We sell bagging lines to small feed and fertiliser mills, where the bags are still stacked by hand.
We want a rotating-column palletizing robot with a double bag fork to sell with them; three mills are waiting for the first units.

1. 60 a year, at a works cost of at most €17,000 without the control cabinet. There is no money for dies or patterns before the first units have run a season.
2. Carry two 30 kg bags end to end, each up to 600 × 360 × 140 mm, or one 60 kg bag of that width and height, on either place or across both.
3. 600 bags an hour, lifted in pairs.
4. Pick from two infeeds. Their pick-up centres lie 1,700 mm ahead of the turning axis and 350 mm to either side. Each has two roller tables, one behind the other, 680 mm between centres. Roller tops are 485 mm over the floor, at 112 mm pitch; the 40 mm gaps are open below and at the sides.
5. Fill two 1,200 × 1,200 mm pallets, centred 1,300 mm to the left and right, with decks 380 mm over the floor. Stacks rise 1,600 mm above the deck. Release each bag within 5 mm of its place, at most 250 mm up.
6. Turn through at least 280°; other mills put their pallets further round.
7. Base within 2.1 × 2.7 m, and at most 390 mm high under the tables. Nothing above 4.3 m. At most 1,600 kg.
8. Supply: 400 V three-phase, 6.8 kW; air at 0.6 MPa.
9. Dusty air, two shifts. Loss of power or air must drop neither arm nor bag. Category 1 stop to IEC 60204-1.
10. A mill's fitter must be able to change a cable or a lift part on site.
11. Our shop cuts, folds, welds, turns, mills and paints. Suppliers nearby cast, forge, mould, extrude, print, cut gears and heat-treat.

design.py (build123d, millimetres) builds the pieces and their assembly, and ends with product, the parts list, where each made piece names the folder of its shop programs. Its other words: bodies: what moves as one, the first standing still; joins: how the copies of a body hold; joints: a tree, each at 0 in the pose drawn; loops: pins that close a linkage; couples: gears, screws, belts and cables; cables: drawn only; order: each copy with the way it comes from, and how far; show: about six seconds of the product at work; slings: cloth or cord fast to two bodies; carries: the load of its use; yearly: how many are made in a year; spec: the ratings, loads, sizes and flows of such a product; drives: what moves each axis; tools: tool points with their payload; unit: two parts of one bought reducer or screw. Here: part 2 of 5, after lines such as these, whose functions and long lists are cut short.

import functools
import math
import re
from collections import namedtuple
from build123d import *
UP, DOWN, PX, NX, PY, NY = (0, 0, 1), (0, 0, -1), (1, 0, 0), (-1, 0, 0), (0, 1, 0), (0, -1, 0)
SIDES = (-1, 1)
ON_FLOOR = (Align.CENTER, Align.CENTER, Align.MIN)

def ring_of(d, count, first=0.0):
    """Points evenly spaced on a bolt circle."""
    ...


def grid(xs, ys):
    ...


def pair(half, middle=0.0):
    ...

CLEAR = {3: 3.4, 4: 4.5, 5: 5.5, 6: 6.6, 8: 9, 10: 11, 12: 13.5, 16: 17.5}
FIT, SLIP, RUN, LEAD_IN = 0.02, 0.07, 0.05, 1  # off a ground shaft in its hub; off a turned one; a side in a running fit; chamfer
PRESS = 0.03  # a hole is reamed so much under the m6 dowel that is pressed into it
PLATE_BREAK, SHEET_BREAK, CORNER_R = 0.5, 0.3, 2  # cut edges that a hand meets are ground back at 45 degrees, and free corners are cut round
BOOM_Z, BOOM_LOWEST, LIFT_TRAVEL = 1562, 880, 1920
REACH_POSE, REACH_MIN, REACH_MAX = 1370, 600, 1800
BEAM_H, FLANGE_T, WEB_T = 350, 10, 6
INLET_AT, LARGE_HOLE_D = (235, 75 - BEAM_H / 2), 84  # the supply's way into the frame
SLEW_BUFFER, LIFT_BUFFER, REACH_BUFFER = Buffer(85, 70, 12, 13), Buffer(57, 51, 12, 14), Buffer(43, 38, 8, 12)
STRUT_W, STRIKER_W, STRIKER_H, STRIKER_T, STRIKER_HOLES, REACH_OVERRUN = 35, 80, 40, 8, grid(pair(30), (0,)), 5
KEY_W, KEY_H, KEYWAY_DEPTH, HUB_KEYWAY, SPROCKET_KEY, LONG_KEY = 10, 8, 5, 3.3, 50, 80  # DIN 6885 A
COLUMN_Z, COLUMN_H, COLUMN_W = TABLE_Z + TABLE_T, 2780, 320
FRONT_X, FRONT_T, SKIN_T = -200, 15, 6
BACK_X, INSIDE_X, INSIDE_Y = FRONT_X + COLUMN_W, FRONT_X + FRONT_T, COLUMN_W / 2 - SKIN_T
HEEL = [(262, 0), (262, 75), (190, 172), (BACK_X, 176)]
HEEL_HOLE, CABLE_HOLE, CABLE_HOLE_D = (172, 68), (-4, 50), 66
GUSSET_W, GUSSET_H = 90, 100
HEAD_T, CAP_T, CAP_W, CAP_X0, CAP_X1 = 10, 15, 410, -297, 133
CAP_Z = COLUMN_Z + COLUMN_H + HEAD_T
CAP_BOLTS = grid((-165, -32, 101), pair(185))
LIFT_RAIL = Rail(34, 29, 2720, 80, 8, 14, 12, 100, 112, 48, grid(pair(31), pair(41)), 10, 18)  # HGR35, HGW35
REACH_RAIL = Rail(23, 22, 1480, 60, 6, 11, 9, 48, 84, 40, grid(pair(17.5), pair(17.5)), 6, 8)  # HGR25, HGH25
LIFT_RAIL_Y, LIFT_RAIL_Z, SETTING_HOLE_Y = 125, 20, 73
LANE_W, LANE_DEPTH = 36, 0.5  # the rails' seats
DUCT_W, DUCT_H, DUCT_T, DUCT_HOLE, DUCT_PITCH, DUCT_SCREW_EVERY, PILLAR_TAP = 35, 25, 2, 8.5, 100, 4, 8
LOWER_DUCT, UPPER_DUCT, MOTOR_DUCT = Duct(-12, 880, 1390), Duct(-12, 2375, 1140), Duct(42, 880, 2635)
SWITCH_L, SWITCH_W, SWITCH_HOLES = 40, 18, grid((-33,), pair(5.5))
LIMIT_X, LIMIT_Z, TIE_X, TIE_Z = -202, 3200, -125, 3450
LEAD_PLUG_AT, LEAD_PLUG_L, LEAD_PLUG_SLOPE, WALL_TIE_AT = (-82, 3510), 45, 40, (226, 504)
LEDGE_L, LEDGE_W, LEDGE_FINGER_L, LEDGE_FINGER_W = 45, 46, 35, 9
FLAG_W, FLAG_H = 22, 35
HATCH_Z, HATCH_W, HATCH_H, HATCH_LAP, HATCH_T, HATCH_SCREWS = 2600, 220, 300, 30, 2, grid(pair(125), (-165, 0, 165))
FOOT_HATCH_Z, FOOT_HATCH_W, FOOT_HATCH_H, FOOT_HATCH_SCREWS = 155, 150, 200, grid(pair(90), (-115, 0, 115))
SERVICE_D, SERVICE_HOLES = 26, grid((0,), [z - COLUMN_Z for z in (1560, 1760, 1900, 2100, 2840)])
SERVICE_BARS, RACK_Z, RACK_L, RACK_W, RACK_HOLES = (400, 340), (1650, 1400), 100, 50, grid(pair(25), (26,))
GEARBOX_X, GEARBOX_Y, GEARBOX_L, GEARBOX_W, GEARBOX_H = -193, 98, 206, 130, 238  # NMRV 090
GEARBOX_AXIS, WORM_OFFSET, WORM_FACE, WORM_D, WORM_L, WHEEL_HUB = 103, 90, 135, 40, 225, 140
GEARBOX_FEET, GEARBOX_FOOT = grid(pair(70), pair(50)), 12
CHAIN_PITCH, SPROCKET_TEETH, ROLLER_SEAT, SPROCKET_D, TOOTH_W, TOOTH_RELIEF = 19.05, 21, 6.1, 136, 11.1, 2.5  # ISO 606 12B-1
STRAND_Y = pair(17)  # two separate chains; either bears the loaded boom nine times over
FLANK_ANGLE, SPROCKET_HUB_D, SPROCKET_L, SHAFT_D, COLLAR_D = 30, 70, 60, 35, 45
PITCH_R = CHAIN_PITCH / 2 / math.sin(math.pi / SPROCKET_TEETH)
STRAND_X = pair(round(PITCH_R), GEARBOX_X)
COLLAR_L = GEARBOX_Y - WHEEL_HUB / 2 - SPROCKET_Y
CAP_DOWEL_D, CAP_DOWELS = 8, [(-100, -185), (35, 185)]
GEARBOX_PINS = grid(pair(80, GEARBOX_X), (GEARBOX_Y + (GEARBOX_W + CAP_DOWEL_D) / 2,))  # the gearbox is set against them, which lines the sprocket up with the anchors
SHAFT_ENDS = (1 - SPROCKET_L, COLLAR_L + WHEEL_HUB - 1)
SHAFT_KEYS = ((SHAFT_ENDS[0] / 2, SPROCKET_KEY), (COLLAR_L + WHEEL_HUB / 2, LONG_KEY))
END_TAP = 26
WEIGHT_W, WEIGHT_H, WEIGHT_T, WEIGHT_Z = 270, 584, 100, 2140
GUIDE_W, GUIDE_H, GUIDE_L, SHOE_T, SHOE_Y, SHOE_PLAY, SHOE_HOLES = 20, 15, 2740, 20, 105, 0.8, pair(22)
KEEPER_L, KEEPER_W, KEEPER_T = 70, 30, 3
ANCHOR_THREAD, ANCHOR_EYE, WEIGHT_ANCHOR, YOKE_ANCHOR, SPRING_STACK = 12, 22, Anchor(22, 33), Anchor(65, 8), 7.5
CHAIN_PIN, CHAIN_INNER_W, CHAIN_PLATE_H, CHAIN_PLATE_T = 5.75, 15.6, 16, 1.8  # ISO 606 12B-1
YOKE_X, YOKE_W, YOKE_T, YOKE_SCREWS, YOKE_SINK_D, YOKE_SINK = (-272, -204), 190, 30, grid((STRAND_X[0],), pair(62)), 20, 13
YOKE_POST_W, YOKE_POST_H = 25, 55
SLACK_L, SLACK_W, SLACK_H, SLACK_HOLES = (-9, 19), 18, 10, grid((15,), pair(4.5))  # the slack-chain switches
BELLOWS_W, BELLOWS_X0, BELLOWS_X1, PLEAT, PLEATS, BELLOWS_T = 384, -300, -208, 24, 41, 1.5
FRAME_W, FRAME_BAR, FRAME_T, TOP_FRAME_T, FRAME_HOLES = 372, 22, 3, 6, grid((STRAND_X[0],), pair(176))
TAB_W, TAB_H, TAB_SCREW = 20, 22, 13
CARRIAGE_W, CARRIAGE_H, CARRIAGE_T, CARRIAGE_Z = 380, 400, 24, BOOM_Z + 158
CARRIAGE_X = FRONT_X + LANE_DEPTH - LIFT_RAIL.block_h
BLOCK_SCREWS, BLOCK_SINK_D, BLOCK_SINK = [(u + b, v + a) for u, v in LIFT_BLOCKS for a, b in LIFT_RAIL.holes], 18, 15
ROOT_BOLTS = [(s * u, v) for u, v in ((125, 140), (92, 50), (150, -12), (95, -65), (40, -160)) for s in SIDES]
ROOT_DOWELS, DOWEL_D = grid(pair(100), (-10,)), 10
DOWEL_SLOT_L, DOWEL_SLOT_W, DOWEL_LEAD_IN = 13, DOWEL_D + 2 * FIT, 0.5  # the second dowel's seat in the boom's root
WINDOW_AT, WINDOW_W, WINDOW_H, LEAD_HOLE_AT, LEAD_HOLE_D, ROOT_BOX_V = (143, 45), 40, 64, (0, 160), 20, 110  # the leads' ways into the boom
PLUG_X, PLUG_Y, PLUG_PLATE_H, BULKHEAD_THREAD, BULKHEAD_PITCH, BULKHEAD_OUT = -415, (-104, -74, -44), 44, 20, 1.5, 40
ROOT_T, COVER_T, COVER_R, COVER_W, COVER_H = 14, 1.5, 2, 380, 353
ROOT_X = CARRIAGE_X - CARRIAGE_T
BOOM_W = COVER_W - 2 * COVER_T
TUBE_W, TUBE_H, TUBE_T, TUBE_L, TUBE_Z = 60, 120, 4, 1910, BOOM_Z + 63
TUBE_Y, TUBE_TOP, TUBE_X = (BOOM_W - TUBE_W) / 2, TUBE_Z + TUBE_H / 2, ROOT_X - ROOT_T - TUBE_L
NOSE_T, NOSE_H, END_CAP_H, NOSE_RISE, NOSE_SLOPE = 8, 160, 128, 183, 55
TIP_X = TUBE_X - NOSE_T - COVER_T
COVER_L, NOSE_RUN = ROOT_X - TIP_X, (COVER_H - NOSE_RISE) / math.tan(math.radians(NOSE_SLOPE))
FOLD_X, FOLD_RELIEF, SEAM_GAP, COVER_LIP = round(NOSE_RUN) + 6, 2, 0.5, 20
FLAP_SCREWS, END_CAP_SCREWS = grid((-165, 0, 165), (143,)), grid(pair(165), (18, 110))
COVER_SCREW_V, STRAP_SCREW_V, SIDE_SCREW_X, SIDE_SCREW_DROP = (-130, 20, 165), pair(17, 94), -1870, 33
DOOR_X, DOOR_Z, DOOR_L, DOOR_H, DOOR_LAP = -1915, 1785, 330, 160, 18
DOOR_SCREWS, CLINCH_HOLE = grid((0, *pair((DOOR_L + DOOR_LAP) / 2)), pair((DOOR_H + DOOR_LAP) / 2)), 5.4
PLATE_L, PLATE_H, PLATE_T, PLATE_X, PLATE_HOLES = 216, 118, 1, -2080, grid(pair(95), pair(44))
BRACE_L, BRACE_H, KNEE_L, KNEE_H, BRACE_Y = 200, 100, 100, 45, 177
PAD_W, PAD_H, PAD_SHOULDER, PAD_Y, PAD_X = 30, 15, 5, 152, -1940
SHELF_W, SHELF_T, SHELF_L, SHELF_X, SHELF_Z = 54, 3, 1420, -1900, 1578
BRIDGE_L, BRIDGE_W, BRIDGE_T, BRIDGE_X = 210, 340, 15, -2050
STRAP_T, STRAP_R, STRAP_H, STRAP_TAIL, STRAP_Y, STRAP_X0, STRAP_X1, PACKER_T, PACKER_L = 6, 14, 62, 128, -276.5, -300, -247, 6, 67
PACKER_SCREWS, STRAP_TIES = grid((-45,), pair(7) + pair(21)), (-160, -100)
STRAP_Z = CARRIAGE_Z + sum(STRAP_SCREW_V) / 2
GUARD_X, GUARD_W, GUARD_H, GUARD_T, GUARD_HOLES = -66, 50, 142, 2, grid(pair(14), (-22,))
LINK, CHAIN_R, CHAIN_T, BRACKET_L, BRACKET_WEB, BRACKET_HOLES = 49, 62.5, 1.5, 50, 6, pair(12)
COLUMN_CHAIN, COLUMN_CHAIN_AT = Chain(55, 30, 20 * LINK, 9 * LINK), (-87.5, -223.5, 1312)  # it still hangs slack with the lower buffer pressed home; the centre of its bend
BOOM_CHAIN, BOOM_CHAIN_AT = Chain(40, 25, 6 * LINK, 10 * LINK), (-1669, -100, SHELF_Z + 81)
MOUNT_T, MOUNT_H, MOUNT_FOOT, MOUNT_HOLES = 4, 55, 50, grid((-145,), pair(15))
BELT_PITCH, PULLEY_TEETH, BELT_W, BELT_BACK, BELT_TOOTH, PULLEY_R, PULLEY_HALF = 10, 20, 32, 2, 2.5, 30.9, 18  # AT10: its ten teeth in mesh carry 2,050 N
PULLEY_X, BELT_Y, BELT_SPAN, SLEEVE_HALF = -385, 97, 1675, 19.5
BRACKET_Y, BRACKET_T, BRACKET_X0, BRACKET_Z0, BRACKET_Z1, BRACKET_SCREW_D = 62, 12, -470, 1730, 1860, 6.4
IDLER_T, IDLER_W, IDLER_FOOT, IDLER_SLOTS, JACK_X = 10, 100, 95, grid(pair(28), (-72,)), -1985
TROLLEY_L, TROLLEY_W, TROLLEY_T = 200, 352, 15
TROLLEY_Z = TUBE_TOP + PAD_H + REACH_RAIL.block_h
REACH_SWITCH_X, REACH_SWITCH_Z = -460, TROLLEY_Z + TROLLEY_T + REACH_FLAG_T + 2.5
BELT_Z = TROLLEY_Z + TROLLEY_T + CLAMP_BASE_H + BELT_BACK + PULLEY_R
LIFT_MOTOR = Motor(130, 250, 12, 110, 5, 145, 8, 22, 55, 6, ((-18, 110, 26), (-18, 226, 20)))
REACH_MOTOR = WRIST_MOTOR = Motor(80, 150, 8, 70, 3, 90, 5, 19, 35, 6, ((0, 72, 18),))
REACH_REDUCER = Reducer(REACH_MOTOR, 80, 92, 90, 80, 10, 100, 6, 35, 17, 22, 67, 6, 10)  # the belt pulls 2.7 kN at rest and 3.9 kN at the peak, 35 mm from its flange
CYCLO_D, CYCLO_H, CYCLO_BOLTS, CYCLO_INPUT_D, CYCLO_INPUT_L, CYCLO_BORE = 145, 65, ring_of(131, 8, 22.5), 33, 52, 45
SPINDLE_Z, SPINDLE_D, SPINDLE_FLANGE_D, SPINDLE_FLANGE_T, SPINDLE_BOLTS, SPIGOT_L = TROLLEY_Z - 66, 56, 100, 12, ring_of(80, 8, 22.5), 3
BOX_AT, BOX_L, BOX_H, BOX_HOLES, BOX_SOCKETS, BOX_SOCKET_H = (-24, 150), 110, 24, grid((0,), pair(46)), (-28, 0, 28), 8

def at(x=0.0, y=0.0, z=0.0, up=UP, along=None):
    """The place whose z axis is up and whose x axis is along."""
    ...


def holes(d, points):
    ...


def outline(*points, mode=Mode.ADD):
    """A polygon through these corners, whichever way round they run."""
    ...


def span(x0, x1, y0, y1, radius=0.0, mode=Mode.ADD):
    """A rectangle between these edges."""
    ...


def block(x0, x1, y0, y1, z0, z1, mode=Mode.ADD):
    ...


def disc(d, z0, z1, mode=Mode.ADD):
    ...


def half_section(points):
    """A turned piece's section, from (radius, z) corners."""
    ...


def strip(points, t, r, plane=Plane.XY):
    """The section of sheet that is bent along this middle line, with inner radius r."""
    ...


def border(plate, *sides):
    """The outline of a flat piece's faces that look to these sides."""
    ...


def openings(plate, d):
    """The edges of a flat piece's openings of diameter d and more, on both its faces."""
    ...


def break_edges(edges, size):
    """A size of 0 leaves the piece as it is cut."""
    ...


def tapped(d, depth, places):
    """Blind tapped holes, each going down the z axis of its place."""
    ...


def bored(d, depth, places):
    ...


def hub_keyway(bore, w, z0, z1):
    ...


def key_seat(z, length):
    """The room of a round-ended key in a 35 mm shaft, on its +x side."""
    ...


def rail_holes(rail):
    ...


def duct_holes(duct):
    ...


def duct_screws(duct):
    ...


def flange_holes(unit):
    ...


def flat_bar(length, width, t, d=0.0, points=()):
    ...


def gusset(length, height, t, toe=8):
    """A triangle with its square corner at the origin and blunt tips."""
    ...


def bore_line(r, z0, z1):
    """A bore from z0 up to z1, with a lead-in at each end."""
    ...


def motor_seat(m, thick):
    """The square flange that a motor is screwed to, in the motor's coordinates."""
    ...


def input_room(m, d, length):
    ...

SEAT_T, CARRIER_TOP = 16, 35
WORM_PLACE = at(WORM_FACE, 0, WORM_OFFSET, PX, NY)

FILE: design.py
def make_worm_gearbox():
    """Its origin is the middle of the hollow output, which lies along y."""
    x, y, low, high = GEARBOX_L / 2, GEARBOX_W / 2, -GEARBOX_AXIS, GEARBOX_H - GEARBOX_AXIS
    seat, room = motor_seat(LIFT_MOTOR, SEAT_T), input_room(LIFT_MOTOR, WORM_D, WORM_L)
    with BuildPart() as case:
        with BuildSketch(Plane.XZ):
            span(-x, x, low, high, 6)
        extrude(amount=y, both=True)
        for face in (y, 18 - y):  # ribbed pockets in both cheeks
            with BuildSketch(Plane.XZ.offset(face)):
                span(10 - x, x - 10, low + 26, high - 10, 6)
                span(-x, x, 78, 84, mode=Mode.SUBTRACT)
                for angle in (-45, 45):
                    Rectangle(220, 6, rotation=angle, mode=Mode.SUBTRACT)
                Circle(76, mode=Mode.SUBTRACT)
            extrude(amount=-18, mode=Mode.SUBTRACT)
        block(-x, 14 - x, *pair(y - 16), low + 14, high - 8, Mode.SUBTRACT)
        block(10 - x, x - 10, *pair(y - 16), high - 8, high, Mode.SUBTRACT)
        with Locations(WORM_PLACE):
            disc(82, -WORM_FACE - x + 2, -SEAT_T)
            add(seat)
            add(room, mode=Mode.SUBTRACT)
        with Locations(at(up=PY)):
            disc(110, *pair(WHEEL_HUB / 2 - 2))
            disc(50 + 2 * RUN, *pair(WHEEL_HUB), Mode.SUBTRACT)
            disc(142, *pair(20 + RUN), Mode.SUBTRACT)
        bored(10, 10, [at(a, s * y, b, (0, s, 0)) for a, b in ring_of(130, 8, 22.5) for s in SIDES])
        for a, b in GEARBOX_FEET:  # pockets over the feet, in which a spanner swings
            block(math.copysign(42, a), math.copysign(x - 10, a), math.copysign(26, b), math.copysign(y, b), low + GEARBOX_FOOT, low + 50, Mode.SUBTRACT)
        bored(13, GEARBOX_FOOT, [at(a, b, low, DOWN) for a, b in GEARBOX_FEET])
    return case.part


def make_worm_cap():
    with BuildPart() as cap:
        disc(64, 0, 3)
        chamfer(cap.edges().sort_by(Axis.Z)[-1], 1)
    return cap.part


def make_worm_wheel():
    with BuildPart() as wheel:
        disc(50, *pair(WHEEL_HUB / 2))
        disc(2 * WORM_OFFSET - WORM_D - 1, -20, 20)
        disc(SHAFT_D, *pair(WHEEL_HUB), Mode.SUBTRACT)
        hub_keyway(SHAFT_D, KEY_W, *pair(WHEEL_HUB))
    return wheel.part


def cyclo_output_section(play):
    r, top = SPINDLE_FLANGE_D / 2 + play, TROLLEY_Z + TROLLEY_T - CYCLO_INPUT_L - 0.5 - SPINDLE_Z + play
    return [(0, 0), (r, 0), (r, 12 - play), (r + 6, 18 - play), (r + 6, 20 + play), (r, 26 + play), (r, top), (0, top)]


CYCLO_TAPS = (6, 18, [at(x, y, TROLLEY_Z - SPINDLE_Z) for x, y in CYCLO_BOLTS])
CYCLO_OUTPUT_TAPS = (8, 16, [at(x, y, 0, DOWN) for x, y in SPINDLE_BOLTS])


def make_cyclo_case():
    top, room = TROLLEY_Z - SPINDLE_Z, input_room(WRIST_MOTOR, CYCLO_INPUT_D, CYCLO_INPUT_L)
    with BuildPart() as case:
        disc(CYCLO_D, top - CYCLO_H / 2, top)
        disc(CYCLO_D - 16, top - CYCLO_H, top)
        disc(WRIST_MOTOR.pilot - 2 * FIT, top, top + 4)
        with Locations((0, 0, top + TROLLEY_T)):
            add(room, mode=Mode.SUBTRACT)
        revolve(half_section(cyclo_output_section(RUN)), Axis.Z, mode=Mode.SUBTRACT)
        bored(*CYCLO_TAPS)
    return case.part


def make_cyclo_output():
    with BuildPart() as output:
        revolve(half_section(cyclo_output_section(0)), Axis.Z)
        disc(CYCLO_BORE, 0, SPIGOT_L + 1, Mode.SUBTRACT)
        bored(*CYCLO_OUTPUT_TAPS)
    return output.part


# ---------------------------------------------------------------- column

RAIL_TAPS = grid(pair(LIFT_RAIL_Y), [LIFT_RAIL_Z + v for v in rail_holes(LIFT_RAIL)])
SETTING_TAPS = grid(pair(SETTING_HOLE_Y), [LIFT_RAIL_Z + v for v in rail_holes(LIFT_RAIL)[1:-4]])
MOUNT_Z = COLUMN_CHAIN_AT[2] + COLUMN_CHAIN.first - BRACKET_L / 2
SIDE_TAPS = {
    3: [(LIMIT_X - x, LIMIT_Z - COLUMN_Z + v) for x, v in SWITCH_HOLES],
    4: [(duct.x, duct.z - COLUMN_Z + v) for duct in (LOWER_DUCT, UPPER_DUCT, MOTOR_DUCT) for v in duct_screws(duct)],
    5: [(x, MOUNT_Z - COLUMN_Z + v) for x, v in MOUNT_HOLES],
}


LANES = [pair(LANE_W / 2, u) for u in pair(LIFT_RAIL_Y)]


def make_column_front(edge_break=PLATE_BREAK):
    """The inner rows of holes take the straightedge to which the rails are set."""
    with BuildPart() as front:
        with BuildSketch():
            span(*pair(COLUMN_W / 2), 0, COLUMN_H)
            holes(8, RAIL_TAPS + SETTING_TAPS)
            holes(SERVICE_D, SERVICE_HOLES)
        extrude(amount=FRONT_T)
        break_edges(border(front, UP).filter_by(Axis.Y), edge_break)
        with BuildSketch(Plane.XY.offset(FRONT_T)):  # too long for the mill, the straightened box has its seats ground from end to end, before turntable and head go on
            for lane in LANES:
                span(*lane, 0, COLUMN_H)
        extrude(amount=-LANE_DEPTH, mode=Mode.SUBTRACT)
    return front.part


FOOT_HATCH_TAPS = [(x, FOOT_HATCH_Z + v) for x, v in FOOT_HATCH_SCREWS]


def column_side(with_ducts, edge_break):
    with BuildPart() as side:
        with BuildSketch():
            outline((INSIDE_X, 0), *HEEL, (BACK_X, COLUMN_H), (INSIDE_X, COLUMN_H))
            holes(LARGE_HOLE_D, [HEEL_HOLE])
            if with_ducts:
                holes(CABLE_HOLE_D, [CABLE_HOLE])
                for d, points in SIDE_TAPS.items():
                    holes(d, points)
            else:  # the way to the cable clamp and the counterweight's buffer
                span(*pair(FOOT_HATCH_W / 2), *pair(FOOT_HATCH_H / 2, FOOT_HATCH_Z), 30, Mode.SUBTRACT)
                holes(5, FOOT_HATCH_TAPS)
        extrude(amount=SKIN_T)
        heel = border(side, UP, DOWN).filter_by(lambda e: e.center().X > BACK_X + 1)
        corner = border(side, UP if with_ducts else DOWN).filter_by_position(Axis.X, *pair(1, BACK_X))
        break_edges(heel + corner, edge_break)
    return side.part


def make_column_duct_side(edge_break=PLATE_BREAK):
    return column_side(True, edge_break)


def make_column_plain_side(edge_break=PLATE_BREAK):
    return column_side(False, edge_break)


HATCH_TAPS = [(u, HATCH_Z - COLUMN_Z + v) for u, v in HATCH_SCREWS]


def make_column_back(edge_break=PLATE_BREAK):
    """The propped counterweight's anchors and upper shoes are changed at its hatch; the lower shoes come to it with the boom down."""
    with BuildPart() as back:
        with BuildSketch():
            span(*pair(INSIDE_Y), 0, COLUMN_H)
            span(*pair(HATCH_W / 2), *pair(HATCH_H / 2, HATCH_Z - COLUMN_Z), 30, Mode.SUBTRACT)
            holes(SERVICE_D, SERVICE_HOLES)
            holes(5, HATCH_TAPS)
        extrude(amount=SKIN_T)
        break_edges(openings(back, SERVICE_D), edge_break)
    return back.part


def hatch_plate(w, h, screws, edge_break=0):
    with BuildPart() as hatch:
        with BuildSketch():
            RectangleRounded(w + 2 * HATCH_LAP, h + 2 * HATCH_LAP, 10)
            holes(CLEAR[5], screws)
        extrude(amount=HATCH_T)
        break_edges(border(hatch, UP, DOWN), edge_break)
    return hatch.part


def make_column_hatch(edge_break=SHEET_BREAK):
    return hatch_plate(HATCH_W, HATCH_H, HATCH_SCREWS, edge_break)


def make_foot_hatch():
    return hatch_plate(FOOT_HATCH_W, FOOT_HATCH_H, FOOT_HATCH_SCREWS)


def make_bar_rack():
    """The service bars hang in two of these, on the column's far side."""
    with BuildPart() as rack:
        with BuildSketch() as plan:
            span(*pair(RACK_L / 2), 0, RACK_W)
            fillet(plan.vertices().group_by(Axis.Y)[-1], 10)
            holes(SERVICE_D, RACK_HOLES)
        extrude(amount=SKIN_T)
    return rack.part


def service_bar(length):
    with BuildPart() as bar:
        disc(SERVICE_D - 1, -length, 0)
        disc(SERVICE_D + 10, 0, 12)
        chamfer([bar.edges().sort_by(Axis.Z)[k] for k in (0, -1)], 3)
    return bar.part


def make_column_gusset():
    return gusset(GUSSET_W, GUSSET_H, FLANGE_T)


def make_column_head(edge_break=PLATE_BREAK):
    with BuildPart() as head:
        with BuildSketch():
            span(FRONT_X, CAP_X1, *pair(CAP_W / 2), 4)
            span(INSIDE_X, BACK_X - SKIN_T, *pair(INSIDE_Y), 3, Mode.SUBTRACT)
            holes(CLEAR[12], CAP_BOLTS)
            holes(CAP_DOWEL_D, CAP_DOWELS)
        extrude(amount=HEAD_T)
        break_edges(border(head, UP, DOWN), edge_break)
    return head.part


CAP_TAPS = [(GEARBOX_X + x, GEARBOX_Y + y) for x, y in GEARBOX_FEET]


def make_column_cap(edge_break=PLATE_BREAK):
    with BuildPart() as cap:
        with BuildSketch():
            span(CAP_X0, CAP_X1, *pair(CAP_W / 2), 4)
            for x in STRAND_X:
                span(*pair(17, x), *pair(STRAND_Y[1] + 16), 6, Mode.SUBTRACT)
            holes(CLEAR[12], CAP_BOLTS)
            holes(CLEAR[5], FRAME_HOLES)
            holes(12, CAP_TAPS)
            holes(CAP_DOWEL_D - PRESS, CAP_DOWELS + GEARBOX_PINS)
        extrude(amount=CAP_T)
        break_edges(border(cap, UP, DOWN), edge_break)
    return cap.part


def make_weight_guide():
    with BuildPart() as bar:
        Box(GUIDE_W, GUIDE_H, GUIDE_L, align=ON_FLOOR)
    return bar.part


WEIGHT_TAPS = (
    (ANCHOR_THREAD, WEIGHT_ANCHOR.stud + 12, [at(u, WEIGHT_H, WEIGHT_T / 2, PY) for u in STRAND_Y]),
    (8, 20, [at(u, v, WEIGHT_T / 2 + w, way) for v, way in ((0, NY), (WEIGHT_H, PY)) for u, w in grid(pair(SHOE_Y), SHOE_HOLES)]),
)


def make_counterweight():
    with BuildPart() as weight:
        with BuildSketch():
            span(*pair(WEIGHT_W / 2), 0, WEIGHT_H)
        extrude(amount=WEIGHT_T)
        for row in WEIGHT_TAPS:
            tapped(*row)
    return weight.part


SHOE_SPAN = (-16, INSIDE_Y - SHOE_Y - 3)


def make_weight_shoe():
    with BuildPart() as shoe:
        with BuildSketch():
            span(*pair(WEIGHT_T / 2 - 4), *SHOE_SPAN, 4)
            span(*pair(GUIDE_W / 2 + SHOE_PLAY), INSIDE_Y - GUIDE_H - SHOE_Y - SHOE_PLAY, INSIDE_Y, mode=Mode.SUBTRACT)
            holes(CLEAR[8], grid(SHOE_HOLES, (0,)))
        extrude(amount=SHOE_T)
    return shoe.part


def make_shoe_keeper():
    """Spreads the screws' load over the plastic shoe."""
    return flat_bar(KEEPER_L, KEEPER_W, KEEPER_T, CLEAR[8], grid(SHOE_HOLES, (0,)))


def chain_anchor(size):
    """Its eye is turned into line with the chain."""
    eye = size.shoulder + ANCHOR_EYE
    with BuildPart() as anchor:
        with BuildSketch(Plane.XZ):
            span(*pair(CHAIN_PLATE_H / 2), size.shoulder, eye)
            with Locations((0, eye)):
                Circle(CHAIN_PLATE_H / 2)
            holes(CHAIN_PIN, [(0, eye)])
        extrude(amount=CHAIN_INNER_W / 2 - RUN, both=True)
        disc(ANCHOR_THREAD, -size.stud, size.shoulder)
    return anchor.part


def make_anchor_spring():
    with BuildPart() as stack:
        disc(25, 0, SPRING_STACK)
        disc(12.2, 0, SPRING_STACK, Mode.SUBTRACT)
    return stack.part


def make_slack_switch():
    """Looks up at an anchor's tip, which drops to 2 mm from it when its chain breaks or goes slack."""
    with BuildPart() as switch:
        with BuildSketch():
            span(*SLACK_L, *pair(SLACK_W / 2), 2)
            holes(CLEAR[3], SLACK_HOLES)
        extrude(amount=SLACK_H)
    return switch.part


LINK_PINS = grid(pair(CHAIN_PITCH / 2), (0,))


def link_plate(z):
    with BuildSketch(Plane.XY.offset(z)) as plate:
        SlotCenterToCenter(CHAIN_PITCH, CHAIN_PLATE_H)
    return plate.sketch


def make_chain_link():
    """A connecting link's two pins in their plate."""
    with BuildPart() as link:
        extrude(link_plate(CHAIN_INNER_W / 2), CHAIN_PLATE_T)
        with Locations(*LINK_PINS):
            Cylinder((CHAIN_PIN - RUN) / 2, CHAIN_INNER_W + 4 * CHAIN_PLATE_T)
    return link.part


def make_link_plate():
    with BuildPart() as plate:
        extrude(link_plate(-CHAIN_INNER_W / 2), -CHAIN_PLATE_T - 1)
        with Locations(*LINK_PINS):
            Cylinder((CHAIN_PIN - RUN) / 2, 2 * CHAIN_INNER_W, mode=Mode.SUBTRACT)
    return plate.part


def make_chain_yoke():
    """Stands on two posts on the carriage's top edge; it hangs on the chains' anchors, and meets the upper buffer."""
    with BuildPart() as yoke:
        with BuildSketch():
            span(*YOKE_X, *pair(YOKE_W / 2))
            holes(CLEAR[ANCHOR_THREAD], grid(STRAND_X[:1], STRAND_Y))
        extrude(amount=YOKE_T)
        with Locations(*((x, y, YOKE_T) for x, y in YOKE_SCREWS)):
            CounterBoreHole(CLEAR[12] / 2, YOKE_SINK_D / 2, YOKE_SINK, YOKE_T)
    return yoke.part


def make_yoke_post():
    return flat_bar(YOKE_POST_W, YOKE_POST_W, YOKE_POST_H, CLEAR[12], [(0, 0)])


def make_switch_ledge():
    """Guards the lift switch from below; its finger stands clear of the bellows."""
    with BuildPart() as ledge:
        with BuildSketch():
            span(0, LEDGE_L, -LEDGE_W, 0)
            span(-LEDGE_FINGER_L, 0, -LEDGE_W, LEDGE_FINGER_W - LEDGE_W)
        extrude(amount=SKIN_T)
    return ledge.part


def rail_section(rail, play):
    w, h = rail.w / 2 + play, rail.h
    half = [(w, 0), (w, 0.3 * h + play), (w - 3, 0.42 * h + play), (w - 3, 0.58 * h - play), (w, 0.7 * h - play), (w, h - 1.5 + play), (w - 1.5, h + play)]
    with BuildSketch(Plane.YZ) as section:
        outline(*half, *((-y, z) for y, z in half[::-1]))
    return section.sketch


def profile_rail(rail):
    with BuildPart() as bar:
        extrude(rail_section(rail, 0), rail.length)
        with Locations(*((x, 0, rail.h) for x in rail_holes(rail))):
            CounterBoreHole(CLEAR[rail.screw] / 2, rail.sink_d / 2, rail.sink, rail.h)
    return bar.part


def block_taps(rail):
    return rail.thread, rail.depth, [at(x, y, rail.block_h) for x, y in rail.holes]


def guide_block(rail):
    body = min(rail.block_w / 2, rail.w) - 0.5
    with BuildPart() as runner:
        block(*pair(rail.block_l / 2), *pair(body), 6.5, rail.block_h - 2)  # end caps and seals
        block(*pair(0.36 * rail.block_l), *pair(rail.block_w / 2), rail.block_h - 20, rail.block_h)
        extrude(rail_section(rail, RUN), rail.block_l, both=True, mode=Mode.SUBTRACT)
        bored(*block_taps(rail))
    return runner.part


def duct_drilling(duct):
    screws = duct_screws(duct)
    return (DUCT_HOLE, [at(x, 0, 0, DOWN) for x in duct_holes(duct) if x not in screws]), (CLEAR[4], [at(x, 0, 0, DOWN) for x in screws])


def cable_duct(duct):
    """A channel along x, open toward the column: it is screwed over the laid cables, so that no plug has to pass through it."""
    with BuildPart() as channel:
        with BuildSketch(Plane.YZ):
            span(*pair(DUCT_W / 2), 0, DUCT_H)
            span(*pair(DUCT_W / 2 - DUCT_T), DUCT_T, DUCT_H, mode=Mode.SUBTRACT)
        extrude(amount=duct.length)
        for d, places in duct_drilling(duct):
            bored(d, DUCT_T, places)
    return channel.part


PILLAR_H = DUCT_H - DUCT_T


def make_duct_pillar():
    with BuildPart() as pillar:
        hexagon(7, 0, PILLAR_H)
        disc(4, -SKIN_T, 0)
        disc(4, PILLAR_H - PILLAR_TAP, PILLAR_H, Mode.SUBTRACT)
    return pillar.part


def make_tie_mount():
    """Stuck to the column and to the pedestal; a switch's lead runs through it along y."""
    with BuildPart() as mount:
        with BuildSketch():
            RectangleRounded(25, 25, 2)
        extrude(amount=2)
        block(-5, 5, -4, 4, 2, 8)
        block(-2.2, 2.2, -4, 4, 2, 6.2, Mode.SUBTRACT)
    return mount.part


def make_lead_plug():
    """The lift switch's own lead ends here, screwed to its extension."""
    with BuildPart() as coupling:
        disc(7, *pair(LEAD_PLUG_L / 2))
        disc(9, *pair(LEAD_PLUG_L / 2 - 6))
        disc(10, -4, 4)
    return coupling.part


def make_duct_bush():
    """Clips over the sawn end of a duct."""
    lip = 0.8
    with BuildPart() as bush:
        block(-6, 2, *pair(DUCT_W / 2 + lip), -lip, DUCT_H)
        block(-6, 2, *pair(DUCT_W / 2 - DUCT_T - lip), DUCT_T + lip, DUCT_H, Mode.SUBTRACT)
        with BuildSketch(Plane.YZ):  # its slot, as squeezed on the duct
            span(*pair(DUCT_W / 2 - 0.02), 0.02, DUCT_H)
            span(*pair(DUCT_W / 2 - DUCT_T + 0.02), DUCT_T - 0.02, DUCT_H, mode=Mode.SUBTRACT)
        extrude(amount=-6, mode=Mode.SUBTRACT)
    return bush.part


def make_lower_duct():
    return cable_duct(LOWER_DUCT)


def make_upper_duct():
    return cable_duct(UPPER_DUCT)


def make_motor_duct():
    return cable_duct(MOTOR_DUCT)


# ---------------------------------------------------------------- lift drive

SEAT_R = (SHAFT_D - FIT) / 2

SHAFT_LINE = [(SEAT_R - LEAD_IN, SHAFT_ENDS[0]), (SEAT_R, SHAFT_ENDS[0] + LEAD_IN), (SEAT_R, 0), (COLLAR_D / 2, 0), (COLLAR_D / 2, COLLAR_L),
              (SEAT_R, COLLAR_L), (SEAT_R, SHAFT_ENDS[1] - LEAD_IN), (SEAT_R - LEAD_IN, SHAFT_ENDS[1])]


def make_lift_shaft():
    with BuildPart() as shaft:
        revolve(half_section([(0, SHAFT_ENDS[0]), *SHAFT_LINE, (0, SHAFT_ENDS[1])]), Axis.Z)
        for key in SHAFT_KEYS:
            extrude(key_seat(*key), KEY_H, mode=Mode.SUBTRACT)
        tapped(12, END_TAP, [at(0, 0, SHAFT_ENDS[0], DOWN), at(0, 0, SHAFT_ENDS[1])])
    return shaft.part


def tooth_gaps():
    """Roller seats with straight flanks"""
    x, y = ROLLER_SEAT * math.sin(math.radians(FLANK_ANGLE)), ROLLER_SEAT * math.cos(math.radians(FLANK_ANGLE))
    with BuildSketch() as gap:
        Circle(ROLLER_SEAT)
        outline((-x, -y), (12 - x, -y - 12 * x / y), (12 - x, y + 12 * x / y), (-x, y))
        span(-x, ROLLER_SEAT + 1, -y, y)
    with BuildSketch() as gaps:
        with PolarLocations(PITCH_R, SPROCKET_TEETH, 180 / SPROCKET_TEETH):
            add(gap.sketch)
    return gaps.sketch


def make_lift_sprocket():
    """A stock wheel for two chains. Both sides of each tooth are relieved to ISO 606, on a radius of one pitch, and lead the chain in."""
    gaps, tip, half = tooth_gaps(), SPROCKET_D / 2, TOOTH_W / 2
    flank = tip - math.sqrt(TOOTH_RELIEF * (2 * CHAIN_PITCH - TOOTH_RELIEF))
    with BuildPart() as sprocket:
        disc(SPROCKET_HUB_D, 0, SPROCKET_L)
        chamfer(sprocket.edges().sort_by(Axis.Z)[-1], LEAD_IN)
        for z in (half, half + STRAND_Y[1] - STRAND_Y[0]):
            with BuildSketch(Plane.XZ):
                with BuildLine():
                    Polyline((flank, z - half), (0, z - half), (0, z + half), (flank, z + half))
                    for s in SIDES:
                        TangentArc((flank, z + s * half), (tip, z + s * (half - TOOTH_RELIEF)), tangent=(1, 0))
                    Line(*grid((tip,), pair(half - TOOTH_RELIEF, z)))
                make_face()
            revolve(axis=Axis.Z)
        extrude(gaps, SPROCKET_L, dir=UP, mode=Mode.SUBTRACT)
        revolve(half_section([(0, 0), *bore_line(SHAFT_D / 2, 0, SPROCKET_L), (0, SPROCKET_L)]), Axis.Z, mode=Mode.SUBTRACT)
        hub_keyway(SHAFT_D, KEY_W, 0, SPROCKET_L)
    return sprocket.part


CARRIAGE_TOP = CARRIAGE_Z + CARRIAGE_H / 2
BELLOWS_H = CAP_Z - CARRIAGE_TOP - FRAME_T - TOP_FRAME_T


def make_bellows():
    """Pleats of coated fabric in a U, which hide the rails and the lift chains."""
    def fold(inset, z, t=BELLOWS_T):
        x, y = BELLOWS_X0 + 1 + inset, BELLOWS_W / 2 - 1 - inset
        half = [(BELLOWS_X1, y), (x, y)], [(x + t, y - t), (BELLOWS_X1, y - t)]
        mirrored = [[(a, -b) for a, b in line[::-1]] for line in half]
        return Wire.make_polygon([(a, b, z) for a, b in half[0] + mirrored[0] + mirrored[1] + half[1]])

    hem, step = BELLOWS_T, (BELLOWS_H - 2 * BELLOWS_T) / (2 * PLEATS)
    with BuildPart() as bellows:
        add(Solid.make_loft([fold(PLEAT * (k % 2), hem + k * step) for k in range(2 * PLEATS + 1)], ruled=True))
        for z in (0, BELLOWS_H - hem):
            extrude(Face(fold(0, z, PLEAT - 3)), hem, dir=UP)
    return bellows.part


def make_bellows_frame(edge_break=PLATE_BREAK):
    """Screwed from above, through the cap."""
    with BuildPart() as frame:
        with BuildSketch():
            span(BELLOWS_X0, BELLOWS_X1, *pair(FRAME_W / 2))
            span(BELLOWS_X0 + FRAME_BAR, 0, *pair(FRAME_W / 2 - FRAME_BAR), 4, Mode.SUBTRACT)
            holes(5, FRAME_HOLES)
        extrude(amount=TOP_FRAME_T)
        break_edges(border(frame, UP, DOWN), edge_break)
    return frame.part


TAB_X, TAB_Y = CARRIAGE_X - CARRIAGE_T / 2, (CARRIAGE_W + FRAME_T) / 2
TAB_HOLES = [at(TAB_X, s * (TAB_Y + FRAME_T / 2), -TAB_SCREW, (0, s, 0)) for s in SIDES]


def make_bellows_foot(edge_break=SHEET_BREAK):
    """Its tabs are screwed to the carriage's edges from outside; with two screws out, the bellows lifts off the chains and their anchors."""
    tabs = strip([(-TAB_Y, -TAB_H), (-TAB_Y, FRAME_T / 2), (TAB_Y, FRAME_T / 2), (TAB_Y, -TAB_H)], FRAME_T, FRAME_T, Plane.YZ.offset(TAB_X))
    with BuildPart() as foot:
        block(BELLOWS_X0, BELLOWS_X1, *pair(FRAME_W / 2), 0, FRAME_T)
        extrude(tabs, TAB_W / 2, both=True)
        with BuildSketch():
            span(BELLOWS_X0 + FRAME_BAR, 0, *pair(FRAME_W / 2 - FRAME_BAR))
        extrude(amount=FRAME_T, mode=Mode.SUBTRACT)
        break_edges(border(foot, UP, DOWN).filter_by(lambda e: abs(e.center().Y) < FRAME_W / 2 - 1), edge_break)
        bored(CLEAR[5], FRAME_T, TAB_HOLES)
    return foot.part


def make_lift_flag():
    """Passes the lift switch at 3 mm, just above the range and 45 mm before the carriage meets the upper buffer."""
    return flat_bar(FLAG_W, FLAG_H, FRAME_T)


# ---------------------------------------------------------------- cable chains

def cable_chain(chain):
    """Its bend lies about the origin; the first strand runs up +y at -x, the second at +x."""
    with BuildLine() as path:
        Line((-CHAIN_R, chain.first), (-CHAIN_R, 0))
        ThreePointArc((-CHAIN_R, 0), (0, -CHAIN_R), (CHAIN_R, 0))
        Line((CHAIN_R, 0), (CHAIN_R, chain.second))
    line = path.wire()
    count = round(line.length / LINK)
    spot = lambda k: at(*line.position_at(k / count), along=tuple(line.tangent_at(k / count)))
    with BuildSketch() as cheek:
        trace(path.edges(), chain.h)
        with Locations(*(spot(k) for k in range(1, count))):
            Circle(chain.h / 7, mode=Mode.SUBTRACT)
            with GridLocations(1, chain.h, 1, 2):
                Rectangle(3, chain.h / 2, mode=Mode.SUBTRACT)
    with BuildPart() as links:
        for z in (-chain.w / 2, chain.w / 2 - CHAIN_T):
            extrude([Pos(0, 0, z) * face for face in cheek.faces()], CHAIN_T, dir=UP)
        with Locations(*(spot(k + 0.5) * Pos(0, s * (chain.h / 2 - 2.2), 0) for k in range(count) for s in SIDES)):
            Box(0.55 * LINK, CHAIN_T, chain.w - CHAIN_T)
    return links.part


def bracket_taps(chain):
    return 5, BRACKET_WEB, [at(0, y, 0) for y in BRACKET_HOLES]


def chain_bracket(chain):
    """Snaps over the end link; its screwed face is z = 0 and the chain runs along x."""
    with BuildPart() as bracket:
        block(*pair(BRACKET_L / 2), *pair(chain.w / 2 + 3), -BRACKET_WEB - chain.h, 0)
        block(*pair(BRACKET_L), *pair(chain.w / 2), -2 * chain.h, -BRACKET_WEB, Mode.SUBTRACT)
        bored(*bracket_taps(chain))
    return bracket.part


CHAIN_FACE_X = pair(CHAIN_R + COLUMN_CHAIN.h / 2 + BRACKET_WEB, COLUMN_CHAIN_AT[0])
CHAIN_SCREW_Y = [COLUMN_CHAIN_AT[1] + y for y in BRACKET_HOLES]
MOVING_END_Z = COLUMN_CHAIN_AT[2] + COLUMN_CHAIN.second - BRACKET_L / 2
MOUNT_X, MOUNT_Y = CHAIN_FACE_X[0] - MOUNT_T / 2, -COLUMN_W / 2 - MOUNT_T / 2
MOUNT_LINE = [(MOUNT_X + MOUNT_FOOT, MOUNT_Y), (MOUNT_X, MOUNT_Y), (MOUNT_X, COLUMN_CHAIN_AT[1] - COLUMN_CHAIN.w / 2)]


def make_chain_mount():
    with BuildPart() as mount:
        extrude(strip(MOUNT_LINE, MOUNT_T, MOUNT_T), MOUNT_H / 2, both=True)
        bored(CLEAR[5], MOUNT_T, [at(x, MOUNT_Y - MOUNT_T / 2, v, NY) for x, v in MOUNT_HOLES])
        bored(CLEAR[5], MOUNT_T, [at(CHAIN_FACE_X[0], y, 0, PX) for y in CHAIN_SCREW_Y])
    return mount.part


STRAP_FOOT_Y, STRAP_END_X, EDGE_SCREW_X = -COVER_W / 2 - PACKER_T - STRAP_T / 2, CHAIN_FACE_X[1] + STRAP_T / 2, ROOT_X - ROOT_T / 2
STRAP_END_Y, TAIL_Y = COLUMN_CHAIN_AT[1] + COLUMN_CHAIN.w / 2, STRAP_Y + STRAP_R + STRAP_T / 2 + 2
STRAP_LINE = [(STRAP_X0, STRAP_FOOT_Y), (STRAP_X1, STRAP_FOOT_Y), (STRAP_X1, STRAP_Y), (STRAP_END_X, STRAP_Y), (STRAP_END_X, STRAP_END_Y)]
STRAP_HOLES = [CARRIAGE_Z + v - STRAP_Z for v in STRAP_SCREW_V]
STRAP_DRILLING = [at(EDGE_SCREW_X, STRAP_FOOT_Y - STRAP_T / 2, z, NY) for z in STRAP_HOLES]
GUARD_TAPS = [at(GUARD_X + x, STRAP_Y - STRAP_T / 2, z, NY) for x, z in GUARD_HOLES]


def make_chain_strap(edge_break=SHEET_BREAK):
    """Reaches round the chain's fixed strand to carry its moving end."""
    with BuildPart() as strap:
        extrude(strip(STRAP_LINE, STRAP_T, STRAP_R), STRAP_H / 2, both=True)
        block(*pair(STRAP_T / 2, STRAP_END_X), TAIL_Y, STRAP_END_Y, -STRAP_H / 2 - STRAP_TAIL, 0)
        break_edges(border(strap, UP, DOWN).filter_by(lambda e: e.length > STRAP_T + 1), edge_break)
        bored(CLEAR[5], STRAP_T, STRAP_DRILLING)
        bored(5, STRAP_T, GUARD_TAPS)
        bored(CLEAR[5], STRAP_T, [at(STRAP_END_X + STRAP_T / 2, y, MOVING_END_Z - STRAP_Z, PX) for y in CHAIN_SCREW_Y])
    return strap.part


def make_strap_guard():
    """Covers the cables where they leave the chain's moving end."""
    with BuildPart() as guard:
        with BuildSketch():
            span(*pair(GUARD_W / 2), STRAP_H / 2 - GUARD_H, STRAP_H / 2, 3)
            holes(CLEAR[5], GUARD_HOLES)
        extrude(amount=GUARD_T)
    return guard.part


def make_strap_packer():
    with BuildPart() as packer:
        with BuildSketch():
            span(ROOT_T - PACKER_L, ROOT_T, *pair(STRAP_H / 2), 3)
            holes(CLEAR[5], grid((0,), STRAP_HOLES))
            holes(CLEAR[4], PACKER_SCREWS)
        extrude(amount=PACKER_T)
    return packer.part


def make_cable_tie():
    """Round the strap and the cables behind it."""
    inside, t = (STRAP_T + 14, STRAP_H), 1
    with BuildPart() as tie:
        with BuildSketch():
            span(-t, inside[0] + t, *pair(inside[1] / 2 + t), t)
            span(0, inside[0], *pair(inside[1] / 2), mode=Mode.SUBTRACT)
        extrude(amount=2.4, both=True)
        block(inside[0] - 7, inside[0], inside[1] / 2, inside[1] / 2 + 5, -3.5, 3.5)
    return tie.part


# ---------------------------------------------------------------- carriage and boom

SLACK_SWITCHES = [at(STRAND_X[0], y, 0, UP, (0, s, 0)) for s, y in zip(SIDES, STRAND_Y)]
CARRIAGE_TAPS = (
    (12, 26, [at(y, CARRIAGE_H / 2, CARRIAGE_X - x, PY) for x, y in YOKE_SCREWS]),
    (5, 10, [at(s * CARRIAGE_W / 2, CARRIAGE_H / 2 - TAB_SCREW, CARRIAGE_T / 2, (s, 0, 0)) for s in SIDES]),
    (3, 9, [at(-spot.Y, CARRIAGE_H / 2, CARRIAGE_X - spot.X, PY) for spot in ((switch * Pos(*hole)).position for switch in SLACK_SWITCHES for hole in SLACK_HOLES)]),
)


def lead_ways():
    """The boom's leads turn in beside the rail, and go straight forward; their plugs pass with the other leads in place."""
    with Locations(WINDOW_AT):
        SlotOverall(WINDOW_H, WINDOW_W, rotation=90, mode=Mode.SUBTRACT)
    holes(LEAD_HOLE_D, [LEAD_HOLE_AT])


def make_carriage_plate(edge_break=PLATE_BREAK):
    """Milled flat on both faces, for the guide blocks and the boom's root."""
    with BuildPart() as plate:
        with BuildSketch() as face:
            Rectangle(CARRIAGE_W, CARRIAGE_H)
            chamfer(face.vertices().group_by(Axis.Y)[-1], 4)
            lead_ways()
            holes(12, ROOT_BOLTS)
            holes(DOWEL_D - PRESS, ROOT_DOWELS)
        extrude(amount=CARRIAGE_T)
        break_edges(border(plate, UP, DOWN), edge_break)
        with Locations(*((u, v, CARRIAGE_T) for u, v in BLOCK_SCREWS)):
            CounterBoreHole(CLEAR[10] / 2, BLOCK_SINK_D / 2, BLOCK_SINK, CARRIAGE_T)
        for row in CARRIAGE_TAPS:
            tapped(*row)
    return plate.part


ROOT_TAPS = (5, 12, [at(s * BOOM_W / 2, v, ROOT_T / 2, (s, 0, 0)) for s, rows in ((-1, COVER_SCREW_V), (1, COVER_SCREW_V + STRAP_SCREW_V)) for v in rows])
ROOT_BOX_TAPS = [(u, ROOT_BOX_V) for _, u in BOX_HOLES]


def make_boom_root():
    """Its back is faced before welding, and is the datum from which the rails' seats are milled. It is welded while bolted to a thick jig plate.
    One dowel locates it in a round hole; the other only levels it, in a slot that points at the first."""
    with BuildPart() as root:
        with BuildSketch() as face:
            span(*pair(BOOM_W / 2), -CARRIAGE_H / 2, BOOM_Z + COVER_H - COVER_T - CARRIAGE_Z)
            chamfer(face.vertices().group_by(Axis.Y)[-1], 3)
            lead_ways()
            holes(CLEAR[12], ROOT_BOLTS)
            holes(DOWEL_D, ROOT_DOWELS[:1])
            with Locations(ROOT_DOWELS[1]):
                SlotOverall(DOWEL_SLOT_L, DOWEL_SLOT_W, mode=Mode.SUBTRACT)
            holes(4, ROOT_BOX_TAPS)
        extrude(amount=ROOT_T)
        mouths = root.edges().group_by(Axis.Z)[0].filter_by(lambda e: any(e.distance_to((*dowel, 0)) < DOWEL_D for dowel in ROOT_DOWELS))
        chamfer(mouths, DOWEL_LEAD_IN)
        tapped(*ROOT_TAPS)
    return root.part


NOSE_SCREWS = [(PLATE_X + x, z) for x, z in PLATE_HOLES]
TUBE_TAPS = [at(x - TUBE_X, TUBE_W / 2, z, PY) for x, z in NOSE_SCREWS + grid((SIDE_SCREW_X,), pair(SIDE_SCREW_DROP))]


def make_boom_tube():
    with BuildPart() as tube:
        with BuildSketch(Plane.YZ):
            RectangleRounded(TUBE_W, TUBE_H, 2 * TUBE_T)
            RectangleRounded(TUBE_W - 2 * TUBE_T, TUBE_H - 2 * TUBE_T, TUBE_T, mode=Mode.SUBTRACT)
        extrude(amount=TUBE_L)
        bored(4, TUBE_T + 1, TUBE_TAPS)
    return tube.part


def make_rail_pad():
    """The rail's seat and shoulder are milled on the welded boom, both pads in one set-up, square to the root's back."""
    with BuildPart() as pad:
        with BuildSketch():
            span(0, REACH_RAIL.length, *pair(PAD_W / 2))
            holes(REACH_RAIL.screw, grid(rail_holes(REACH_RAIL), (0,)))
        extrude(amount=PAD_H)
        block(0, REACH_RAIL.length, REACH_RAIL.w / 2, PAD_W / 2, PAD_H, PAD_H + PAD_SHOULDER)
    return pad.part


REACH_STOP_Z, REACH_STOP_GAP = TROLLEY_Z + TROLLEY_T / 2, TROLLEY_L / 2 + STRIKER_T + REACH_OVERRUN + REACH_BUFFER.h
STRUT_L = ROOT_X - ROOT_T + REACH_MIN - REACH_STOP_GAP
STRUT_TAP = (REACH_BUFFER.thread, REACH_BUFFER.stud + 3, [at(z=STRUT_L)])


def make_stop_strut():
    """Stands out from the boom's root, and carries the inner buffer in line with the trolley's middle."""
    with BuildPart() as strut:
        Box(STRUT_W, STRUT_W, STRUT_L, align=ON_FLOOR)
        tapped(*STRUT_TAP)
    return strut.part


def make_striker_pad():
    return flat_bar(STRIKER_W, STRIKER_H, STRIKER_T, CLEAR[6], STRIKER_HOLES)


def make_boom_brace():
    return gusset(BRACE_L, BRACE_H, SKIN_T)


def make_boom_knee():
    return gusset(KNEE_L, KNEE_H, SKIN_T, 4)


def make_nose_plate():
    with BuildPart() as plate:
        with BuildSketch():
            span(*pair(BOOM_W / 2), 0, NOSE_H)
            holes(5, FLAP_SCREWS + END_CAP_SCREWS)
        extrude(amount=NOSE_T)
    return plate.part


def make_end_cap(edge_break=SHEET_BREAK):
    with BuildPart() as cap:
        with BuildSketch():
            span(*pair(BOOM_W / 2 - SEAM_GAP), 0, END_CAP_H)
            holes(CLEAR[5], END_CAP_SCREWS)
        extrude(amount=COVER_T)
        break_edges(border(cap, UP), edge_break)
    return cap.part


def make_chain_shelf(edge_break=SHEET_BREAK):
    """Carries the fixed end and the lower strand of the boom's cable chain."""
    with BuildPart() as shelf:
        with BuildSketch():
            span(0, SHELF_L, 0, SHELF_W)
            holes(CLEAR[5], SHELF_HOLES)
        extrude(amount=SHELF_T)
        break_edges(border(shelf, UP, DOWN).filter_by(lambda e: e.center().Y > 1), edge_break)
    return shelf.part


SHELF_Y, FIXED_END_X = TUBE_W / 2 - TUBE_Y, BOOM_CHAIN_AT[0] + BOOM_CHAIN.second - BRACKET_L / 2
SHELF_HOLES = [(FIXED_END_X - SHELF_X, BOOM_CHAIN_AT[1] + y - SHELF_Y) for y in BRACKET_HOLES]
IDLER_X, IDLER_Y = PULLEY_X - BELT_SPAN, BELT_Y - SLEEVE_HALF
BRIDGE_TAPS = [(IDLER_X + x - BRIDGE_X, IDLER_Y + y) for x, y in IDLER_SLOTS]


def make_nose_bridge():
    """The notch clears the cable chain's loop at full reach."""
    with BuildPart() as bridge:
        with BuildSketch():
            Rectangle(BRIDGE_L, BRIDGE_W)
            span(BRIDGE_L / 2 - 35, BRIDGE_L, SHELF_Y, SHELF_Y + SHELF_W, 6, Mode.SUBTRACT)
            holes(8, BRIDGE_TAPS)
        extrude(amount=BRIDGE_T)
    return bridge.part


PLUG_HOLES = grid([y - SHELF_Y for y in PLUG_Y], (0,))


def make_plug_plate():
    """Here the leads of the column's cable chain end, and those of the boom's begin; it is reached from under the boom."""
    with BuildPart() as plate:
        with BuildSketch() as face:
            span(0, PLUG_HOLES[-1][0] + BULKHEAD_THREAD, *pair(PLUG_PLATE_H / 2))
            fillet(face.vertices().group_by(Axis.X)[-1], 8)
            holes(BULKHEAD_THREAD, PLUG_HOLES)
        extrude(amount=SKIN_T)
    return plate.part


def bulkhead(d):
    with BuildPart() as coupling:
        disc(BULKHEAD_THREAD, -SKIN_T - 2, 0)
        hexagon(24, 0, 5)
        disc(d, *pair(BULKHEAD_OUT - 12))
        disc(0.7 * d, *pair(BULKHEAD_OUT))
    return coupling.part


REACH_SWITCH_TAPS = [(REACH_SWITCH_X + u - PULLEY_X, REACH_SWITCH_Z - v - BELT_Z) for v, u in SWITCH_HOLES]


def make_drive_bracket():
    with BuildPart() as bracket:
        with BuildSketch():
            span(BRACKET_X0 - PULLEY_X, ROOT_X - ROOT_T - PULLEY_X, BRACKET_Z0 - BELT_Z, BRACKET_Z1 - BELT_Z)
            holes(REACH_REDUCER.pilot, [(0, 0)])
            holes(BRACKET_SCREW_D, flange_holes(REACH_REDUCER))
            holes(3, REACH_SWITCH_TAPS)
        extrude(amount=BRACKET_T)
    return bracket.part


NOSE_SHIFT = COVER_T / 2 * math.tan(math.radians(90 - NOSE_SLOPE) / 2), COVER_T / 2 * math.tan(math.radians(NOSE_SLOPE) / 2)
NOSE_LINE = [(COVER_T / 2, END_CAP_H + 1), (COVER_T / 2, NOSE_RISE - NOSE_SHIFT[0]), (NOSE_RUN + NOSE_SHIFT[1], COVER_H - COVER_T / 2), (FOLD_X - FOLD_RELIEF, COVER_H - COVER_T / 2)]
COVER_LINE = [(s * (COVER_W - COVER_T) / 2, z) for s, z in ((-1, 0), (-1, COVER_H - COVER_T / 2), (1, COVER_H - COVER_T / 2), (1, COVER_H - COVER_LIP))]
CHEEK_TOP = COVER_H - COVER_T - COVER_R
CHEEK = [(0, 0), (FOLD_X, 0), (FOLD_X, CHEEK_TOP), (NOSE_RUN * (CHEEK_TOP - NOSE_RISE) / (COVER_H - NOSE_RISE), CHEEK_TOP), (0, NOSE_RISE)]


CLINCH_AT = {-1: [(EDGE_SCREW_X + x, STRAP_Z + z) for x, z in PACKER_SCREWS], 1: [(DOOR_X + x, DOOR_Z + z) for x, z in DOOR_SCREWS]}


def cover_holes(side):
    """(x, z, diameter) in the side toward the ducts (-1) or away from them (1)."""
    spots = [(EDGE_SCREW_X, CARRIAGE_Z + v, CLEAR[5]) for v in COVER_SCREW_V + (STRAP_SCREW_V if side < 0 else ())]
    spots += [(x, TUBE_Z + z, CLEAR[4]) for x, z in NOSE_SCREWS + [(SIDE_SCREW_X, -SIDE_SCREW_DROP)]] + [(x, z, CLINCH_HOLE) for x, z in CLINCH_AT[side]]
    return [(x - TIP_X, z - BOOM_Z, d) for x, z, d in spots]


def make_boom_cover(edge_break=SHEET_BREAK):
    """Top, nose and near side are one sheet, drawn from the tip's lower edge; the nose's seam stays open."""
    with BuildPart() as cover:
        extrude(strip(COVER_LINE, COVER_T, COVER_R, Plane.YZ.offset(FOLD_X)), COVER_L - FOLD_X, dir=PX)
        block(FOLD_X - FOLD_RELIEF, FOLD_X, *pair(BOOM_W / 2 - COVER_R), COVER_H - COVER_T, COVER_H)
        extrude(strip(NOSE_LINE, COVER_T, COVER_R, Plane.XZ), BOOM_W / 2 - SEAM_GAP, both=True)
        with BuildSketch(Plane.XZ.offset(BOOM_W / 2)):
            outline(*CHEEK)
        extrude(amount=COVER_T)
        lower = cover.edges().filter_by(Axis.X).group_by(Axis.Z)[0]
        tail = border(cover, PX).filter_by(lambda e: e.length > COVER_R)
        cheek = border(cover, NY).filter_by(lambda e: e.center().X < NOSE_RUN)
        flap = cover.edges().filter_by(lambda e: e.center().X < NOSE_RUN and e.length > BOOM_W / 2).filter_by(Axis.Y).group_by(Axis.Z)[0]
        break_edges(lower + tail + cheek + flap, edge_break)
        bored(CLEAR[5], COVER_T, [at(0, y, z, NX) for y, z in FLAP_SCREWS])
        for x, z, d in cover_holes(-1):
            bored(d, COVER_T, [at(x, -COVER_W / 2, z, NY)])
    return cover.part


def make_cover_side(edge_break=SHEET_BREAK):
    """Welded to the cover's lip and dressed flush. Idler and jack screw lie behind its door, and at full reach the belt's clamp."""
    lip = COVER_H - COVER_LIP
    with BuildPart() as side:
        with BuildSketch():
            outline(CHEEK[0], (COVER_L, 0), (COVER_L, lip), (FOLD_X, lip), *CHEEK[2:])
            for x, z, d in cover_holes(1):
                holes(d, [(x, z)])
            span(*pair(DOOR_L / 2, DOOR_X - TIP_X), *pair(DOOR_H / 2, DOOR_Z - BOOM_Z), 15, Mode.SUBTRACT)
        extrude(amount=COVER_T)
        break_edges(border(side, UP, DOWN).filter_by(lambda e: e.center().Y < lip - 1), edge_break)
    return side.part


def make_cover_door(edge_break=SHEET_BREAK):
    with BuildPart() as door:
        with BuildSketch():
            RectangleRounded(DOOR_L + 2 * DOOR_LAP, DOOR_H + 2 * DOOR_LAP, 8)
            holes(CLEAR[4], DOOR_SCREWS)
        extrude(amount=COVER_T)
        break_edges(border(door, UP, DOWN), edge_break)
    return door.part


def make_nameplate(edge_break=SHEET_BREAK):
    with BuildPart() as plate:
        with BuildSketch():
            RectangleRounded(PLATE_L, PLATE_H, 3)
            holes(CLEAR[4], PLATE_HOLES)
        extrude(amount=PLATE_T)
        break_edges(border(plate, UP), edge_break)
    return plate.part


# ---------------------------------------------------------------- reach drive and wrist

def tooth_corners(depth, play=0.0):
    """An AT10 tooth that stands on y = 0 and points to -y."""
    return [(-3.65 - play, 0), (-2.5 - play, -depth), (2.5 + play, -depth), (3.65 + play, 0)]


def toothed_wheel():
    with BuildSketch() as gap:
        outline(*tooth_corners(BELT_TOOTH + 0.1, 0.3))
    with BuildPart() as wheel:
        with BuildSketch():
            Circle(PULLEY_R)
            with PolarLocations(PULLEY_R, PULLEY_TEETH):
                add(gap.sketch, rotation=-90, mode=Mode.SUBTRACT)
        extrude(amount=PULLEY_HALF, both=True)
        for s in SIDES:
            disc(2 * PULLEY_R + 6, s * (PULLEY_HALF - 1.5), s * PULLEY_HALF)
    return wheel.part


PULLEY_SET = at(-21, 0, PULLEY_HALF + 7, NX)


def make_drive_pulley():
    wheel = toothed_wheel()
    with BuildPart() as pulley:
        add(wheel)
        disc(42, PULLEY_HALF, PULLEY_HALF + 14)
        disc(REACH_REDUCER.shaft, *pair(2 * PULLEY_HALF), Mode.SUBTRACT)
        hub_keyway(REACH_REDUCER.shaft, REACH_REDUCER.key, *pair(2 * PULLEY_HALF))
        bored(6, 12, [PULLEY_SET])
    return pulley.part


def sleeve_section(play):
    return [(6.1, -SLEEVE_HALF), (11 + play, -SLEEVE_HALF), (11 + play, -9 - play), (16 + play, -9 - play), (16 + play, 9 + play), (11 + play, 9 + play), (11 + play, SLEEVE_HALF), (6.1, SLEEVE_HALF)]


def make_idler_pulley():
    wheel = toothed_wheel()
    with BuildPart() as pulley:
        add(wheel)
        disc(20, -30, 30, Mode.SUBTRACT)
        revolve(half_section(sleeve_section(RUN)), Axis.Z, mode=Mode.SUBTRACT)
    return pulley.part


def make_idler_sleeve():
    with BuildPart() as sleeve:
        revolve(half_section(sleeve_section(0)), Axis.Z)
    return sleeve.part


def make_reach_belt():
    count, end = BELT_SPAN // BELT_PITCH - 3, BELT_SPAN / 2
    phase = (PULLEY_X - end + REACH_POSE) % BELT_PITCH - BELT_PITCH
    teeth = [((k - (count - 1) / 2) * BELT_PITCH + phase + x, PULLEY_R + y) for k in range(count) for x, y in tooth_corners(BELT_TOOTH)]
    with BuildPart() as belt:
        with BuildSketch():
            SlotCenterToCenter(BELT_SPAN, 2 * (PULLEY_R + BELT_BACK))
            with BuildLine():
                for s in SIDES:
                    Polyline(*((s * x, s * y) for x, y in [(-end, PULLEY_R), *teeth, (end, PULLEY_R)]))
                    ThreePointArc((s * end, PULLEY_R), (s * (end + PULLEY_R), 0), (s * end, -PULLEY_R))
            make_face(mode=Mode.SUBTRACT)
        extrude(amount=BELT_W / 2, both=True)
    return belt.part


IDLER_RISE = BELT_Z - TUBE_TOP - BRIDGE_T
IDLER_LINE = [(-IDLER_FOOT, IDLER_T / 2), (-IDLER_T / 2, IDLER_T / 2), (-IDLER_T / 2, IDLER_RISE + 22)]
IDLER_R, IDLER_SLIDE = 12, 12


def make_idler_bracket():
    """A jack screw pushes it along its slots, and sets the belt to 1,350 N a strand."""
    with BuildPart() as bracket:
        extrude(strip(IDLER_LINE, IDLER_T, IDLER_R, Plane.YZ), IDLER_W / 2, both=True)
        with BuildSketch():
            with Locations(*IDLER_SLOTS):
                SlotCenterToCenter(IDLER_SLIDE, CLEAR[8])
        extrude(amount=IDLER_T, mode=Mode.SUBTRACT)
        bored(CLEAR[12], IDLER_T, [at(0, 0, IDLER_RISE, PY)])
    return bracket.part


TROLLEY_CHAIN_X = BOOM_CHAIN_AT[0] + BOOM_CHAIN.first - BRACKET_L / 2 + REACH_POSE
TROLLEY_CHAIN_HOLES = [(TROLLEY_CHAIN_X, BOOM_CHAIN_AT[1] + y) for y in BRACKET_HOLES]
